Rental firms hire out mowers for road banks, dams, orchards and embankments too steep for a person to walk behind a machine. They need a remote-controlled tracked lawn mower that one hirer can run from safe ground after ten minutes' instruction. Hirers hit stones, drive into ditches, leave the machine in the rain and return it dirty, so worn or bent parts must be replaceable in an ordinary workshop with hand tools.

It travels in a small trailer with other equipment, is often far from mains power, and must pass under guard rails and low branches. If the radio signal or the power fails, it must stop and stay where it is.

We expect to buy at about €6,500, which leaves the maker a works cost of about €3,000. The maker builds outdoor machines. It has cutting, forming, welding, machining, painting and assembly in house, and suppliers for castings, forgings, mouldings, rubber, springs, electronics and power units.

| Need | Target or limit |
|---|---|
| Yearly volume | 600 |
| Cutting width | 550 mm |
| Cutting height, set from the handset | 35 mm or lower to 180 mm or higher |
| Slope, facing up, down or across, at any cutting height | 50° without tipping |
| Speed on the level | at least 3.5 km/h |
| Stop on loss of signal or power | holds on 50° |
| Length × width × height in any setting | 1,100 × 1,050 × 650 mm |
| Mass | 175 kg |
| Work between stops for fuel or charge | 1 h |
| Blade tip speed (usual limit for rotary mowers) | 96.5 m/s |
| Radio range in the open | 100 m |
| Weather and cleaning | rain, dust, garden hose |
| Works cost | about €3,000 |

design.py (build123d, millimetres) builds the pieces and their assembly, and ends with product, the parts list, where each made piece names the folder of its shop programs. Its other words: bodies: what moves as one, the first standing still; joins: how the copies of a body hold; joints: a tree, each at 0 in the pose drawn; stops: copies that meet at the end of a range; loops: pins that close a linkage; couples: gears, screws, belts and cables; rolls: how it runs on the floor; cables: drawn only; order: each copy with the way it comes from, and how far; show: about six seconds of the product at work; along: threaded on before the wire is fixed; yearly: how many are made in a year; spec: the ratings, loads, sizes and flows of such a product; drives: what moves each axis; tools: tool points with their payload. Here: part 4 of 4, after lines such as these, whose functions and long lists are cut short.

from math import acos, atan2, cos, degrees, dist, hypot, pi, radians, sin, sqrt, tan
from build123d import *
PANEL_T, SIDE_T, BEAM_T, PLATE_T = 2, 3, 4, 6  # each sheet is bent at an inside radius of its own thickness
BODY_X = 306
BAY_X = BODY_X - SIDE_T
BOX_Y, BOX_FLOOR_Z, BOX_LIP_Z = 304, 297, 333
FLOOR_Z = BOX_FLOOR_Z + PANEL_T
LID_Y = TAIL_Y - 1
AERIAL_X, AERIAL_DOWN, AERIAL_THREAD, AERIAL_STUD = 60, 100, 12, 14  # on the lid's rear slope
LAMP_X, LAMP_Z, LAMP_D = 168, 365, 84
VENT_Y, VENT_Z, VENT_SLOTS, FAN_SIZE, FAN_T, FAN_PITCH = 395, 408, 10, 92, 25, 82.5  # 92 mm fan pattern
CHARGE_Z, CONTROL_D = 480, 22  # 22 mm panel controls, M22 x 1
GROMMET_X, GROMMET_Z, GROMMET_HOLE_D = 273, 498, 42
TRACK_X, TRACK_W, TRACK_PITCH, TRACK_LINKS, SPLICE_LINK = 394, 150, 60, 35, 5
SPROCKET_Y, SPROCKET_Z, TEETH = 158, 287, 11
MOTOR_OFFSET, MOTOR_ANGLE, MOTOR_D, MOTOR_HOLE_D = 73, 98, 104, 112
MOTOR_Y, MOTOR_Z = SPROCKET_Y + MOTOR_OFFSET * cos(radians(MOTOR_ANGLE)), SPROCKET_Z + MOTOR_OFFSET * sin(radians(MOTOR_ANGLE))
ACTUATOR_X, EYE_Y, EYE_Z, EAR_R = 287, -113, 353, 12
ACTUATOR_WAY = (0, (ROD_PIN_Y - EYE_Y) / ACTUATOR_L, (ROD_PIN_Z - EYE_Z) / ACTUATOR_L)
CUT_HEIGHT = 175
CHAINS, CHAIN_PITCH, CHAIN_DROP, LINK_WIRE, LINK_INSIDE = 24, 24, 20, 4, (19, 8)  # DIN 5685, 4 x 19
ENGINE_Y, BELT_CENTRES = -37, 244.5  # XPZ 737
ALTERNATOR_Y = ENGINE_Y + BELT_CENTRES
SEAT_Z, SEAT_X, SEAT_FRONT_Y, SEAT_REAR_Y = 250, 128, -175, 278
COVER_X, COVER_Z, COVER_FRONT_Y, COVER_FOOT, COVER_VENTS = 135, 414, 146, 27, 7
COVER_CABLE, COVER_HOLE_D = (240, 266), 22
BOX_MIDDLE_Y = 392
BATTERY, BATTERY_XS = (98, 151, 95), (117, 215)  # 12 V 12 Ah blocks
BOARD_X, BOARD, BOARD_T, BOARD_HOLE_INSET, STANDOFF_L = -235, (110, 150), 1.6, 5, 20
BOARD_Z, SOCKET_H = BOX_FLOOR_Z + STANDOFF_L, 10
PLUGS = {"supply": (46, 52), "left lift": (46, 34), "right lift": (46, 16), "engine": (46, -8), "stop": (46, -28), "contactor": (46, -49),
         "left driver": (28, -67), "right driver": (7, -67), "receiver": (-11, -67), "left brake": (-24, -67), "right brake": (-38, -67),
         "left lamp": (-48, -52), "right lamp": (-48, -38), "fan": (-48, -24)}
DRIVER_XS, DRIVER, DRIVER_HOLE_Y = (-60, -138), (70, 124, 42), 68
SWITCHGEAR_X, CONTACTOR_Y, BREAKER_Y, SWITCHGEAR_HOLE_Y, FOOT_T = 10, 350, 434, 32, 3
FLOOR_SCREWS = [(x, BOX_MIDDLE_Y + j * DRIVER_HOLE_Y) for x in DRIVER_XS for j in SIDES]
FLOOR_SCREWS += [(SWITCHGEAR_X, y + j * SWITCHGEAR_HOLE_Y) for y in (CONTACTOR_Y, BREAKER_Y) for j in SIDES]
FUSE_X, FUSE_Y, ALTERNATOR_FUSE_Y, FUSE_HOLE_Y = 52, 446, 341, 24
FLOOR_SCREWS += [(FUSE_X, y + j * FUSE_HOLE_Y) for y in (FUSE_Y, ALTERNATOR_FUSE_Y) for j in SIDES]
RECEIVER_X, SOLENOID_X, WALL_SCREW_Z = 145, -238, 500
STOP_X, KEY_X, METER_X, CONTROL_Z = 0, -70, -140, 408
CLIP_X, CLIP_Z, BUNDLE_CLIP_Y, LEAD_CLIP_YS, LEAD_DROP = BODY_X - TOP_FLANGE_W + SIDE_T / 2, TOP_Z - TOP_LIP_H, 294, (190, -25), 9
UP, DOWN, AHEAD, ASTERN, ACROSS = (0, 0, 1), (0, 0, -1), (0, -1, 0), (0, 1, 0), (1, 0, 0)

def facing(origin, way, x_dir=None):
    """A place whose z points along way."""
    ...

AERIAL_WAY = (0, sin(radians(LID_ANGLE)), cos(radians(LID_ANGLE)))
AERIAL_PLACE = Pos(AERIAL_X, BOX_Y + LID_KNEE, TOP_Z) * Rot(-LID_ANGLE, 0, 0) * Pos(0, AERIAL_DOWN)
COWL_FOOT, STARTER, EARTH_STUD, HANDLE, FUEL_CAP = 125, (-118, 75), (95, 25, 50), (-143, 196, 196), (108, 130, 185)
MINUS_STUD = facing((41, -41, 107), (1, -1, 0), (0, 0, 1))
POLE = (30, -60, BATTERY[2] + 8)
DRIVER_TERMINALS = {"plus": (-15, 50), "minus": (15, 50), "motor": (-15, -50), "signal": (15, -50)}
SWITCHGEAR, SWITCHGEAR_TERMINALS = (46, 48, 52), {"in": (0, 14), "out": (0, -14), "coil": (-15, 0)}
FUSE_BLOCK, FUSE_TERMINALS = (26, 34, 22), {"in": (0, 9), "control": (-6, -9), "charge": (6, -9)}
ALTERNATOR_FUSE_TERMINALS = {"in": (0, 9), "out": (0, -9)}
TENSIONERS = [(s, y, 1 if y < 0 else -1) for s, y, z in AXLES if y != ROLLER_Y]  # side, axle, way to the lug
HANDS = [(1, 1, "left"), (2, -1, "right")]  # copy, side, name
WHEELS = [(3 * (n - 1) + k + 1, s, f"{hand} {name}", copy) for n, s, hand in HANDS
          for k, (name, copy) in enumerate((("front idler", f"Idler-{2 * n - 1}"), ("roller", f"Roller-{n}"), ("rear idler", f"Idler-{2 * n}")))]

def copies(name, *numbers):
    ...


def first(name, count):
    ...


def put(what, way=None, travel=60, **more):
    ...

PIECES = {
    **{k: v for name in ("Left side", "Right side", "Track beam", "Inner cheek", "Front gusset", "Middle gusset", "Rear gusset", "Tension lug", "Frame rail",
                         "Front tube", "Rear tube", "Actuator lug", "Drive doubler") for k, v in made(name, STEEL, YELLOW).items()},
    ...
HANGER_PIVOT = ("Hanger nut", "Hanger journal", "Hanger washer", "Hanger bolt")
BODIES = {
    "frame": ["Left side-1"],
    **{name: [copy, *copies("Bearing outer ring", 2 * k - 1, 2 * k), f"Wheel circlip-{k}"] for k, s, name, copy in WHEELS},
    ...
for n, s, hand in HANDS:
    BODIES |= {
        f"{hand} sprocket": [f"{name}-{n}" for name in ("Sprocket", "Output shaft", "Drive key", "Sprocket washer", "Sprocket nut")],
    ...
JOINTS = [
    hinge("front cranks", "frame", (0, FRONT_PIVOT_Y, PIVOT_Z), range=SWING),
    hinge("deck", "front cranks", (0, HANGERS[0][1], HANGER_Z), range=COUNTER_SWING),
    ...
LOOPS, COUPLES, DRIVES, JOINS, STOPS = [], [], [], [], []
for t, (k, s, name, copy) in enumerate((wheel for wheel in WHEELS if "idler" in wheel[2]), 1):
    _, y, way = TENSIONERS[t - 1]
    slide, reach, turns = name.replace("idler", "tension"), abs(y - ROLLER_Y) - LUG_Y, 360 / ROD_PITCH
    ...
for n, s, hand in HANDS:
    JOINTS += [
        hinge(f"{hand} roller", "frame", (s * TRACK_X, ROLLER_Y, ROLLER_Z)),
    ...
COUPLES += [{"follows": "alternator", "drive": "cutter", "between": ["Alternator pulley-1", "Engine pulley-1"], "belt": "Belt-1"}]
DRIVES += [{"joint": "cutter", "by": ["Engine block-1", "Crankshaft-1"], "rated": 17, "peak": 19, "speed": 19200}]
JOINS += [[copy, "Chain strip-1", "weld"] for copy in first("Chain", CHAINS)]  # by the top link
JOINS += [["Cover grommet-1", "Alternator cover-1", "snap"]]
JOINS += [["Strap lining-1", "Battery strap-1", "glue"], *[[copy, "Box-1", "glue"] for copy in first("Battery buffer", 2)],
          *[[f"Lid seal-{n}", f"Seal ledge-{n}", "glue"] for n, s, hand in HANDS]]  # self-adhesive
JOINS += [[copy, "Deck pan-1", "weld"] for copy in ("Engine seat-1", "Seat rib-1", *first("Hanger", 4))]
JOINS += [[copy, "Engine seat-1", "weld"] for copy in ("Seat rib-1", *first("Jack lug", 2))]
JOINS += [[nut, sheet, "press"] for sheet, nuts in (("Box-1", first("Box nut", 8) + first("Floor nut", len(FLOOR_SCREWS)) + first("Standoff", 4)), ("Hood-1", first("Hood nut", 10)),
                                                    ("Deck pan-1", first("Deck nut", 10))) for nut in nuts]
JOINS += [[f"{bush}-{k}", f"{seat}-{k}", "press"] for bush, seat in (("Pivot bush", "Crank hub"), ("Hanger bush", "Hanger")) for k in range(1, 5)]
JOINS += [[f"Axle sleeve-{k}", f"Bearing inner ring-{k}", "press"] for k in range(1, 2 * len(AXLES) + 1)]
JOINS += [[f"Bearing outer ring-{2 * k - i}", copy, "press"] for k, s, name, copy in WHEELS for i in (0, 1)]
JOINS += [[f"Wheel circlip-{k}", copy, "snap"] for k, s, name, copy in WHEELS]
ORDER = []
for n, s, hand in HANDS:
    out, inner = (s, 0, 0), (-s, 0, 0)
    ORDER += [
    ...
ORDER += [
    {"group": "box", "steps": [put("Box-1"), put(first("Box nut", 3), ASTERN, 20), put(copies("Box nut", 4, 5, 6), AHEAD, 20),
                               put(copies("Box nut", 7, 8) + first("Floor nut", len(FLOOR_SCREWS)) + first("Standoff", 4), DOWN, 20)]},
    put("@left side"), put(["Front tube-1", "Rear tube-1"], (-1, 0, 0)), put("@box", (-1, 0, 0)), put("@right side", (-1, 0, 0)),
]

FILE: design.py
for k, s, name, copy in WHEELS:
    out, inner = (s, 0, 0), (-s, 0, 0)
    ORDER += [
        {"group": name, "steps": [put(copy), put([f"Bearing outer ring-{2 * k - 1}", f"Bearing inner ring-{2 * k - 1}"], out),
                                  put(f"Axle sleeve-{2 * k - 1}", inner, 25), put(f"Axle spacer-{k}", out),
                                  put([f"Bearing outer ring-{2 * k}", f"Bearing inner ring-{2 * k}"], out), put(f"Wheel circlip-{k}", out, 20),
                                  put(f"Axle sleeve-{2 * k}", out, 25)]},
        put(f"@{name}", DOWN, 130), put(f"Axle-{k}", out, 90),
        put(f"Axle washer-{k}", inner, 10), put(f"Axle bolt-{k}", inner, 25),
    ]
for t, (s, y, way) in enumerate(TENSIONERS, 1):
    ORDER += [
        {"group": f"tensioner {t}", "steps": [put(f"Tension bracket-{t}"), put(f"Tension rod-{t}", (0, -way, 0), 125),
                                              put(f"Tension nut-{3 * t - 2}", (0, way, 0), 125), put(f"Tension nut-{3 * t - 1}", (0, way, 0), 125)]},
        put(f"@tensioner {t}", (0, -way, 0), 90), put(f"Tension nut-{3 * t}", (0, way, 0), 80),
    ]
for n, s, hand in HANDS:
    out, inner = (s, 0, 0), (-s, 0, 0)
    ORDER += [
        put(copies("Axle washer", 3 * n + 4, 3 * n + 5, 3 * n + 6), out, 10), put(copies("Axle bolt", 3 * n + 4, 3 * n + 5, 3 * n + 6), out, 25),
        put([f"{name}-{n}" for name in ("Gear case", "Gear cover", "Motor stator", "Motor brake", "Motor rotor", "Layshaft", "Output shaft")], out, 140),
        *[put(copies(name, *range(4 * n - 3, 4 * n + 1)), inner, 30) for name in ("Gearbox washer", "Gearbox bolt")],
        put(f"Drive key-{n}", ASTERN, 15), put(f"Sprocket-{n}", out, 90),
        put(f"Sprocket washer-{n}", out, 30), put(f"Sprocket nut-{n}", out, 30),
        put(f"Track-{n}", in_place="wound"),  # endless: worked over the wheels with both idlers run in, and then tensioned
        {"group": f"{hand} rear crank", "steps": [put(f"Rear crank-{n}"), put([f"Crank hub-{n + 2}", f"Hanger nut-{n + 2}"], out), put(f"Pivot bush-{n + 2}", out)]},
        put(f"@{hand} rear crank", DOWN, 120), put(f"Pivot pin-{n + 2}", out, 75),
    ]
ORDER += [
    {"group": "front cranks", "steps": [
        put("Cross tube-1"), *[put(f"{name}-{n}", (s, 0, 0), 70) for name in ("Front crank", "Lever cheek", "Crank hub", "Hanger nut", "Pivot bush") for n, s, hand in HANDS]]},
    put("@front cranks", UP, 300),
]
for n, s, hand in HANDS:
    out, inner = (s, 0, 0), (-s, 0, 0)
    ORDER += [
        put(f"Pivot pin-{n}", out, 75), put(copies("Pivot washer", n, n + 2), inner, 15), put(copies("Pivot clip", n, n + 2), AHEAD, 25),
        put([f"Actuator body-{n}", f"Actuator rod-{n}"], path=[(0, 0, 25), (-6 * s, 0, 0), (0, 0, 220)]),
        {"group": f"{hand} tie rod", "steps": [put(f"Tie rod-{n}"), put(f"Fork nut-{2 * n - 1}", AHEAD, 25), put(f"Fork nut-{2 * n}", ASTERN, 25),
                                               put(f"Fork-{2 * n - 1}", AHEAD, 25), put(f"Fork-{2 * n}", ASTERN, 25)]},
        put(f"@{hand} tie rod", UP, 220), put(f"Pin spacer-{n}", UP), put([f"Rod pin-{n}", f"Eye pin-{n}"], out), put(f"Fork pin-{n}", inner, 25),
        put(copies("Pin clip", n, n + 2, n + 4), AHEAD, 14),
    ]
ORDER += [
    {"group": "engine", "steps": [put(["Engine block-1", "Engine cowl-1", "Starter handle-1", "Crankshaft-1"]), put("Crank key-1", ACROSS, 15), put("Engine pulley-1", DOWN, 70)]},
    {"group": "alternator", "steps": [put(["Alternator body-1", "Alternator rotor-1"]), put("Alternator key-1", ACROSS, 15), put("Alternator pulley-1", DOWN, 30),
                                      put("Pulley washer-1", DOWN, 10), put("Pulley bolt-1", DOWN, 20)]},
    {"group": "cutter", "steps": [put("Blade carrier-1"), put("Blade hub-1", UP), put(first("Carrier washer", 2), DOWN, 10), put(first("Carrier bolt", 2), DOWN, 25),
                                  put(first("Blade", 2), DOWN, 10),
                                  put(first("Blade bush", 2), DOWN, 15), put(first("Blade bolt", 2), DOWN, 35), put(first("Blade washer", 2), UP, 25), put(first("Blade nut", 2), UP, 20)]},
    *[{"group": f"{hand} jack", "steps": [put(f"Jack screw-{n}"), put(f"Jack nut-{n}", ASTERN, 30)]} for n, s, hand in HANDS],
    {"group": "chain guard", "steps": [put("Chain strip-1"), put(first("Chain", CHAINS), ASTERN, 20)]},
    {"group": "deck", "steps": [
        put("Deck pan-1"), put(first("Deck nut", 4), DOWN, 10), put(copies("Deck nut", *range(5, 11)), UP, 10), put(["Engine seat-1", *first("Hanger", 4)], UP),
        put(["Seat rib-1", *first("Jack lug", 2)], UP), *[put(copies("Hanger bush", n, n + 2), (s, 0, 0), 15) for n, s, hand in HANDS],
        put("@engine", UP, 100), put(first("Seat washer", 3), DOWN), put(first("Seat bolt", 3), DOWN),
        put("@alternator", UP), put(first("Foot bolt", 2), DOWN, 80), put(first("Foot washer", 2), UP, 20), put(first("Foot nut", 2), UP, 20),
        put("Belt-1", in_place="wound"),  # endless: laid over both pulleys through the hatch with the alternator run in, which the jacks then push back
        *[put(f"@{hand} jack", AHEAD, 30) for n, s, hand in HANDS], put("Belt cover-1", DOWN), put(copies("Cover bolt", *range(5, 11)), DOWN, 20),
        put("Alternator cover-1", ASTERN, 150), put(first("Cover bolt", 4), UP, 20), put("Cover grommet-1", ACROSS, 15),
        put("@cutter", DOWN, 80), put("Centre washer-1", DOWN, 10), put("Centre bolt-1", DOWN, 45),
        put("Flap-1", AHEAD, 20), put("Flap strip-1", AHEAD, 20), put(first("Guard screw", 5), AHEAD, 25), put(first("Guard nut", 5), ASTERN, 15),
        put("@chain guard", ASTERN, 20), put(first("Chain screw", 3), ASTERN, 25), put(copies("Guard nut", 6, 7, 8), AHEAD, 15)]},
    *[put([f"Lamp body-{n}", f"Lamp reflector-{n}", f"Lamp lens-{n}"], UP) for n, s, hand in HANDS], put(first("Lamp bolt", 2), DOWN, 65),
    put("@deck", DOWN, 500), *[put(copies(name, n, n + 2), (-s, 0, 0), 35) for n, s, hand in HANDS for name in HANGER_PIVOT[1:]],
    put("Battery buffer-1", ASTERN, 20), put("Battery buffer-2", AHEAD, 20), {"group": "strap", "steps": [put("Battery strap-1"), put("Strap lining-1", DOWN, 100)]},
    put("Battery-1", UP, 260), put("Battery-2", UP, 260), put("@strap", path=[(0, 0, 110), (-10, 0, 0), (0, 0, 150)]), put(first("Strap bolt", 2), UP, 15),
    put(first("Grommet", 2), AHEAD, 15), put(first("Bundle clip", 2) + first("Lead clip", 4), DOWN, 15),
    put(["Control board-1", *first("Motor driver", 2), "Contactor-1", "Breaker-1", "Fuse block-1", "Alternator fuse-1"], UP, 260),
    put(first("Board screw", 4) + first("Floor screw", len(FLOOR_SCREWS)), UP, 15), put(["Receiver-1", "Starter solenoid-1"], ASTERN, 30), put(first("Small screw", 2), AHEAD, 15),
    put(first("Small nut", 2), ASTERN, 15), put("Air filter-1", ACROSS, 20), put(copies("Small screw", 3, 4, 5, 6), ACROSS, 15),
    put(copies("Small nut", 3, 4, 5, 6), (-1, 0, 0), 15), put("Fan-1", ACROSS, 30), put(first("Fan screw", 4), (-1, 0, 0), 40), put(copies("Small nut", 7, 8, 9, 10), ACROSS, 15),
    put("Charge socket-1", ACROSS, 30), put("Ring nut-4", (-1, 0, 0), 30),
    {"group": "lid", "steps": [put("Lid-1"), put(["Stop button-1", "Main switch-1", "Voltmeter-1"], ASTERN, 45), put(first("Ring nut", 3), AHEAD, 45),
                               put("Aerial-1", AERIAL_WAY, 20), put("Aerial nut-1", [-v for v in AERIAL_WAY], 20)]},
    put(first("Lid seal", 2), AERIAL_WAY, 20), put("@lid", UP, 260), put(first("Lid screw", 3), AHEAD, 15), put(copies("Lid screw", 4, 5, 6), ASTERN, 15),
    {"group": "hood", "steps": [put("Hood-1"), put(first("Hood nut", 5), (-1, 0, 0), 10), put(copies("Hood nut", 6, 7, 8, 9, 10), ACROSS, 10)]},
    put("@hood", AHEAD, 400), *[put(copies(name, *range(5 * n - 4, 5 * n + 1)), (s, 0, 0), 15) for n, s, hand in HANDS for name in ("Hood washer", "Hood screw")],
]


def cable(d, colour, *stops):
    """stops are points on the frame, or (body, point); the cable passes each in the direction from its neighbour before to the one after."""
    stops = [stop if isinstance(stop[0], str) else ("frame", stop) for stop in stops]
    points = [Vector(point) for body, point in stops]
    ways = [(points[min(k + 1, len(points) - 1)] - p).normalized() + (p - points[max(k - 1, 0)]).normalized() if 0 < k < len(points) - 1
            else points[1] - p if k == 0 else p - points[-2] for k, p in enumerate(points)]
    return {"d": d, "finish": f"{colour} rubber", "through": [[body, tuple(p), tuple(way.normalized())] for (body, _), p, way in zip(stops, points, ways)]}


def rising(x, y, z, lift=22):
    """A terminal that faces up, and the point above it."""
    return [(x, y, z), (x, y, z + lift)]


def plug(name, lift=30):
    return rising(BOARD_X + PLUGS[name][0], BOX_MIDDLE_Y + PLUGS[name][1], BOARD_Z + BOARD_T + SOCKET_H, lift - SOCKET_H)


def driver_terminal(n, name, lift=22):
    x, y = DRIVER_TERMINALS[name]
    return rising(DRIVER_XS[n - 1] + x, BOX_MIDDLE_Y + y, FLOOR_Z + DRIVER[2] + 8, lift)


def switchgear(y, name, lift=22):
    return rising(SWITCHGEAR_X + SWITCHGEAR_TERMINALS[name][0], y + SWITCHGEAR_TERMINALS[name][1], FLOOR_Z + SWITCHGEAR[2] + 8, lift)


def fuse(name, lift=22):
    return rising(FUSE_X + FUSE_TERMINALS[name][0], FUSE_Y + FUSE_TERMINALS[name][1], FLOOR_Z + FUSE_BLOCK[2] + 8, lift)


def alternator_fuse(name, lift):
    return rising(FUSE_X + ALTERNATOR_FUSE_TERMINALS[name][0], ALTERNATOR_FUSE_Y + ALTERNATOR_FUSE_TERMINALS[name][1], FLOOR_Z + FUSE_BLOCK[2] + 8, lift)


def on_deck(place, *reaches):
    """Points on the axis of a stud of the engine or the alternator."""
    return [("deck", tuple((place * Pos(0, 0, reach)).position)) for reach in reaches]


def charge_socket(offset):
    return [(BODY_X - reach, VENT_Y + offset, CHARGE_Z) for reach in (24, 44)]


def lid_loop(x, lean):
    """Slack in a lead from the lid, so that the lid can be laid aside."""
    return [(x, 412, 440), (x, 388, 495), (x + lean, 345, 482), (x + lean, 335, 432)]


def pole(n, sign, lift=22):
    return rising(BATTERY_XS[n - 1] + sign * POLE[0], BOX_MIDDLE_Y + POLE[1], FLOOR_Z + POLE[2], lift)


def control(x, offset=0):
    return [(x + offset, LID_Y - 36, CONTROL_Z), (x + offset, LID_Y - 52, CONTROL_Z)]


def wire(d, colour, start, end, *between):
    return cable(d, colour, *start, *between, *end[::-1])


def through_grommet(s, dx, dz):
    return [(s * (GROMMET_X + dx), y, GROMMET_Z + dz) for y in (BOX_Y + 14, BUNDLE_CLIP_Y - 5)]


def to_grommet(s, k):
    """The run inside the box to the grommet on side s, in lane k."""
    return [(-60, 362 + 12 * k, 470 + 6 * k), (200, 366 + 12 * k, 492 + 4 * k), (262, 352 + 4 * k, GROMMET_Z)] if s > 0 else [(-266, 362 + 4 * k, 482)]


ACTUATOR_GLAND = [(facing((0, EYE_Y, EYE_Z), ACTUATOR_WAY) * Pos(0, y, 22)).position for y in (71, 84)]
ENGINE_EARTH, ALTERNATOR_MINUS = Pos(0, ENGINE_Y, SEAT_Z) * facing(EARTH_STUD, ACROSS), Pos(0, ALTERNATOR_Y, SEAT_Z) * MINUS_STUD
SOLENOID_TOP = (SOLENOID_X, BOX_Y + PANEL_T + 30, WALL_SCREW_Z - 30)

# Supply rails
#   24 V battery rail: two 12 V 12 Ah blocks in series behind the 100 A breaker, 16 mm2. The charge socket feeds it at 3 A, through a 15 A fuse.
#   The alternator, 28 V 54 A, feeds the batteries' side of the breaker through its own 70 A fuse, 10 mm2: a trip takes both sources off all loads, and the engine stops.
#   Minus: a 10 mm2 lead from the alternator to the crankcase's earth stud, and one from there to the battery, which also returns the starter and the ignition.
#   24 V drive rail: battery rail through the 200 A contactor to both drivers, 2 x 40 A, 80 A peak each, 16 mm2. The controller slows the tracks while the rail is under 24 V,
#   so a long climb runs on what the alternator gives; downhill, above 30 V, the drivers brake into the motors' windings.
#   24 V control rail: battery rail through a 15 A fuse and the main switch to the board and its own 10 A fuse. 1.5 mm2.
#   5 V logic rail: the board's converter, 0.5 A, for the controller and the receiver.
# Loads and inputs
#   Track motors and their Hall sensors: a driver each, 6 mm2 phases and five signal cores in a 13 mm conduit; each driver takes speed, direction and enable from the board.
#   Motor brakes, 0.6 A each: the board's brake output, fed through the stop button and gated by both drivers' ready contacts, so they fall when either driver cuts out.
#   Receiver: 5 V and serial line from the board, and a coaxial lead from the aerial outside the lid. Each kind of plug on the board has its own series or number of ways.
#   Lift actuators, 2 A each: the board's two reversing relays; their limit switches are inside them.
#   Lamps, 0.5 A each: a board output; the fan runs with the main switch. Starter: the board's relay, the solenoid and the engine conduit, which also holds ignition, flywheel brake and oil switch cores.
#   The earth lead and the engine's and alternator's conduits hang in loops that are long enough for the whole lift.
#   Stop button: in series with the coils of the contactor, the brakes and all four relays, so the drives lose power, the brakes fall and the ignition is earthed.
#   Flywheel brake: a second pole of the ignition's relay feeds its release coil, so it falls when the ignition is earthed.
CABLES = [
    wire(8, "black", pole(1, 1), pole(2, -1)),
    wire(8, "red", pole(2, 1), switchgear(BREAKER_Y, "in", 40), (220, 430, 432), (70, 448, 432)),
    wire(8, "red", switchgear(BREAKER_Y, "out"), switchgear(CONTACTOR_Y, "in")),
    wire(8, "red", switchgear(CONTACTOR_Y, "out"), driver_terminal(1, "plus"), (-35, 385, 392)),
    wire(8, "red", driver_terminal(1, "plus"), driver_terminal(2, "plus"), (-114, 415, 384)),
    wire(8, "black", pole(1, -1), driver_terminal(1, "minus"), (40, 380, 436), (-30, 410, 400)),
    wire(8, "black", driver_terminal(1, "minus"), driver_terminal(2, "minus"), (-84, 456, 382)),
    wire(7, "red", alternator_fuse("in", 45), switchgear(BREAKER_Y, "in", 30), (46, 385, 405), (30, 430, 412)),
    wire(3, "black", [tuple((AERIAL_PLACE * Pos(0, 0, -reach)).position) for reach in (AERIAL_STUD, AERIAL_STUD + 18)],
         [(RECEIVER_X - 23 - reach, BOX_Y + 10, WALL_SCREW_Z - 26) for reach in (0, 18)], (20, 395, 470), (0, 360, 510), (50, 330, 505)),
    wire(5, "red", switchgear(BREAKER_Y, "out"), fuse("in", 40), (35, 438, 386)),
    wire(3, "red", control(KEY_X, 4), fuse("control", 40), *lid_loop(KEY_X + 4, 60), (40, 400, 400)),
    wire(3, "red", control(KEY_X, -4), plug("supply"), *lid_loop(KEY_X - 4, -40), (-180, 420, 380)),
    wire(3, "black", driver_terminal(2, "minus"), plug("supply"), (-165, 455, 378)),
    wire(3, "red", control(KEY_X), control(METER_X, 4)),
    wire(3, "black", control(METER_X, -4), driver_terminal(2, "minus"), *lid_loop(METER_X - 4, -20), (-140, 400, 388)),
    wire(4, "black", control(STOP_X), plug("stop"), *lid_loop(STOP_X, -30), (-180, 360, 385)),
    wire(4, "black", switchgear(CONTACTOR_Y, "coil"), plug("contactor"), (-60, 358, 400), (-175, 352, 385)),
    wire(4, "black", plug("receiver"), [(RECEIVER_X, BOX_Y + PANEL_T + 15, WALL_SCREW_Z - 26), (RECEIVER_X, BOX_Y + 36, WALL_SCREW_Z - 26)], (-200, 335, 420), (100, 345, 455)),
    wire(4, "black", plug("fan", 22), [(FAN_T - BAY_X - 6, VENT_Y - 20, VENT_Z - FAN_SIZE / 2), (FAN_T - BAY_X - 6, VENT_Y - 20, VENT_Z - FAN_SIZE / 2 - 14)]),
    wire(3, "red", charge_socket(4), fuse("charge", 70), (90, 425, 450)),
    wire(3, "black", charge_socket(-4), pole(1, -1), (130, 365, 455)),
    cable(7, "black", *pole(1, -1), (130, 340, 470), (240, 350, 500), (280, 342, GROMMET_Z), *through_grommet(1, 13.5, 0), (262, 200, 486), (238, 60, 466), (228, -35, 450),
          ("deck", (218, -75, 395)), ("deck", (212, -45, 330)), ("deck", (165, -14, 302)), *on_deck(ENGINE_EARTH, 35, 10)),
    cable(7, "black", *on_deck(ALTERNATOR_MINUS, 10, 30), ("deck", (105, 120, 335)), ("deck", (145, 50, 308)), ("deck", (140, 2, 300)), *on_deck(ENGINE_EARTH, 25, 10)),
    wire(7, "red", switchgear(BREAKER_Y, "out", 45), [SOLENOID_TOP, (SOLENOID_X, BOX_Y + 56, WALL_SCREW_Z - 30)], (-60, 395, 445), (-200, 385, 462)),
    wire(5, "black", plug("engine"), [(SOLENOID_X, BOX_Y + 17, WALL_SCREW_Z - 48), (SOLENOID_X, BOX_Y + 17, WALL_SCREW_Z - 70)], (-215, 350, 395)),
    cable(13, "black", *alternator_fuse("out", 80), (90, 375, 465), (205, 385, 486), (258, 352, 490), *through_grommet(1, -7.5, -7.5), (235, 252, 494), (172, 250, 492), (148, 250, 450),
          ("deck", (172, 254, 400)), ("deck", (225, 258, 362)), ("deck", (240, 256, 312)), ("deck", (208, 243, 272)), ("deck", (COVER_X + 10, *COVER_CABLE)), ("deck", (COVER_X - 25, *COVER_CABLE)), ("deck", (52, ALTERNATOR_Y + 24, COVER_CABLE[1]))),
    cable(13, "black", (SOLENOID_X - 8, *SOLENOID_TOP[1:]), (-250, 372, 472), (-268, 362, 490), *through_grommet(-1, -7.5, -7.5), (-250, 200, 478), (-238, 60, 466), (-228, -35, 450),
          ("deck", (-218, -75, 395)), ("deck", (-215, -35, 340)), ("deck", (-190, 28, 326)), ("deck", (STARTER[0] - 28, ENGINE_Y + STARTER[1], 325))),
]
for n, s, hand in HANDS:
    CABLES += [
        wire(4, "black", plug(f"{hand} driver"), driver_terminal(n, "signal"), (-185, 322 + 6 * n, 388)),
        cable(13, "black", *driver_terminal(n, "motor", 50), *to_grommet(s, 0), *through_grommet(s, -7.5, 7.5), (s * 255, 225, 500), (s * 232, MOTOR_Y + 10, 460),
              (s * 228, MOTOR_Y, MOTOR_Z + MOTOR_D / 2)),
        cable(4, "black", *plug(f"{hand} brake", 40), (-250, 352, 420), *to_grommet(s, 1), *through_grommet(s, 0, 0), (s * 250, 225, 482), (s * 196, MOTOR_Y + 8, 440),
              (s * 192, MOTOR_Y, MOTOR_Z + 42)),
        cable(10, "black", *plug(f"{hand} lift", 70), *to_grommet(s, 2), *through_grommet(s, 7.5, -7.5), (s * 285, 200, 478), (s * 287, 90, 455), (s * 287, -50, 458),
              (f"{hand} actuator", (s * ACTUATOR_X, -105, 452)), *[(f"{hand} actuator", (s * ACTUATOR_X, p.Y, p.Z)) for p in ACTUATOR_GLAND[::-1]]),
        cable(7, "black", *plug(f"{hand} lamp", 22), (-262, 345, 365), (-255, 350, 430), *to_grommet(s, 3), *through_grommet(s, 7.5, 7.5), *[(s * CLIP_X, y + dy, CLIP_Z - LEAD_DROP) for y in LEAD_CLIP_YS for dy in (15, -15)],
              (s * 262, -200, 478), (s * 235, -380, 428), (s * 200, -412, 418), (s * LAMP_X, -418, LAMP_Z + LAMP_D / 2)),
    ]

product = {
    "name": "Radio-controlled tracked slope mower, mm cut",
    "yearly": 600,
    "pieces": PIECES,
    "bodies": BODIES,
    "joins": JOINS,
    "joints": JOINTS,
    "stops": STOPS,
    "loops": LOOPS,
    "couples": COUPLES,
    "drives": DRIVES,
    "rolls": {"along": AHEAD, "wheels": []},
    "tools": [{"on": "Blade carrier-1", "at": (0, ENGINE_Y, CUT_HEIGHT), "payload_kg": 0}],
    "cables": CABLES,
    "order": ORDER,
    "show": [
        {"move": {"left lift": -32, "right lift": -32, "cutter": -1080}, "seconds": 1.5},
        {"light": True, "move": {"left sprocket": 360, "right sprocket": 360, "roll": TEETH * TRACK_PITCH, "cutter": -3960}, "seconds": 2, "steady": True},
        {"move": {"left lift": 7, "right lift": 7, "cutter": -5400}, "seconds": 1.5},
        {"move": {"left sprocket": 0, "right sprocket": 0, "roll": 0, "cutter": -6480}, "seconds": 1.5},
    ],
    "spec": {
        "size": [938, 970, 550],
        "grams": 154000,
        "volts": 24,
        "watts": 1600,  # both track motors
        "loads": [*[{"joint": f"{hand} sprocket", "newton_metres": 69} for n, s, hand in HANDS],
                  *[{"joint": f"{hand} lift", "newtons": 1500} for n, s, hand in HANDS], {"joint": "cutter", "newton_metres": 19}],
    },
}
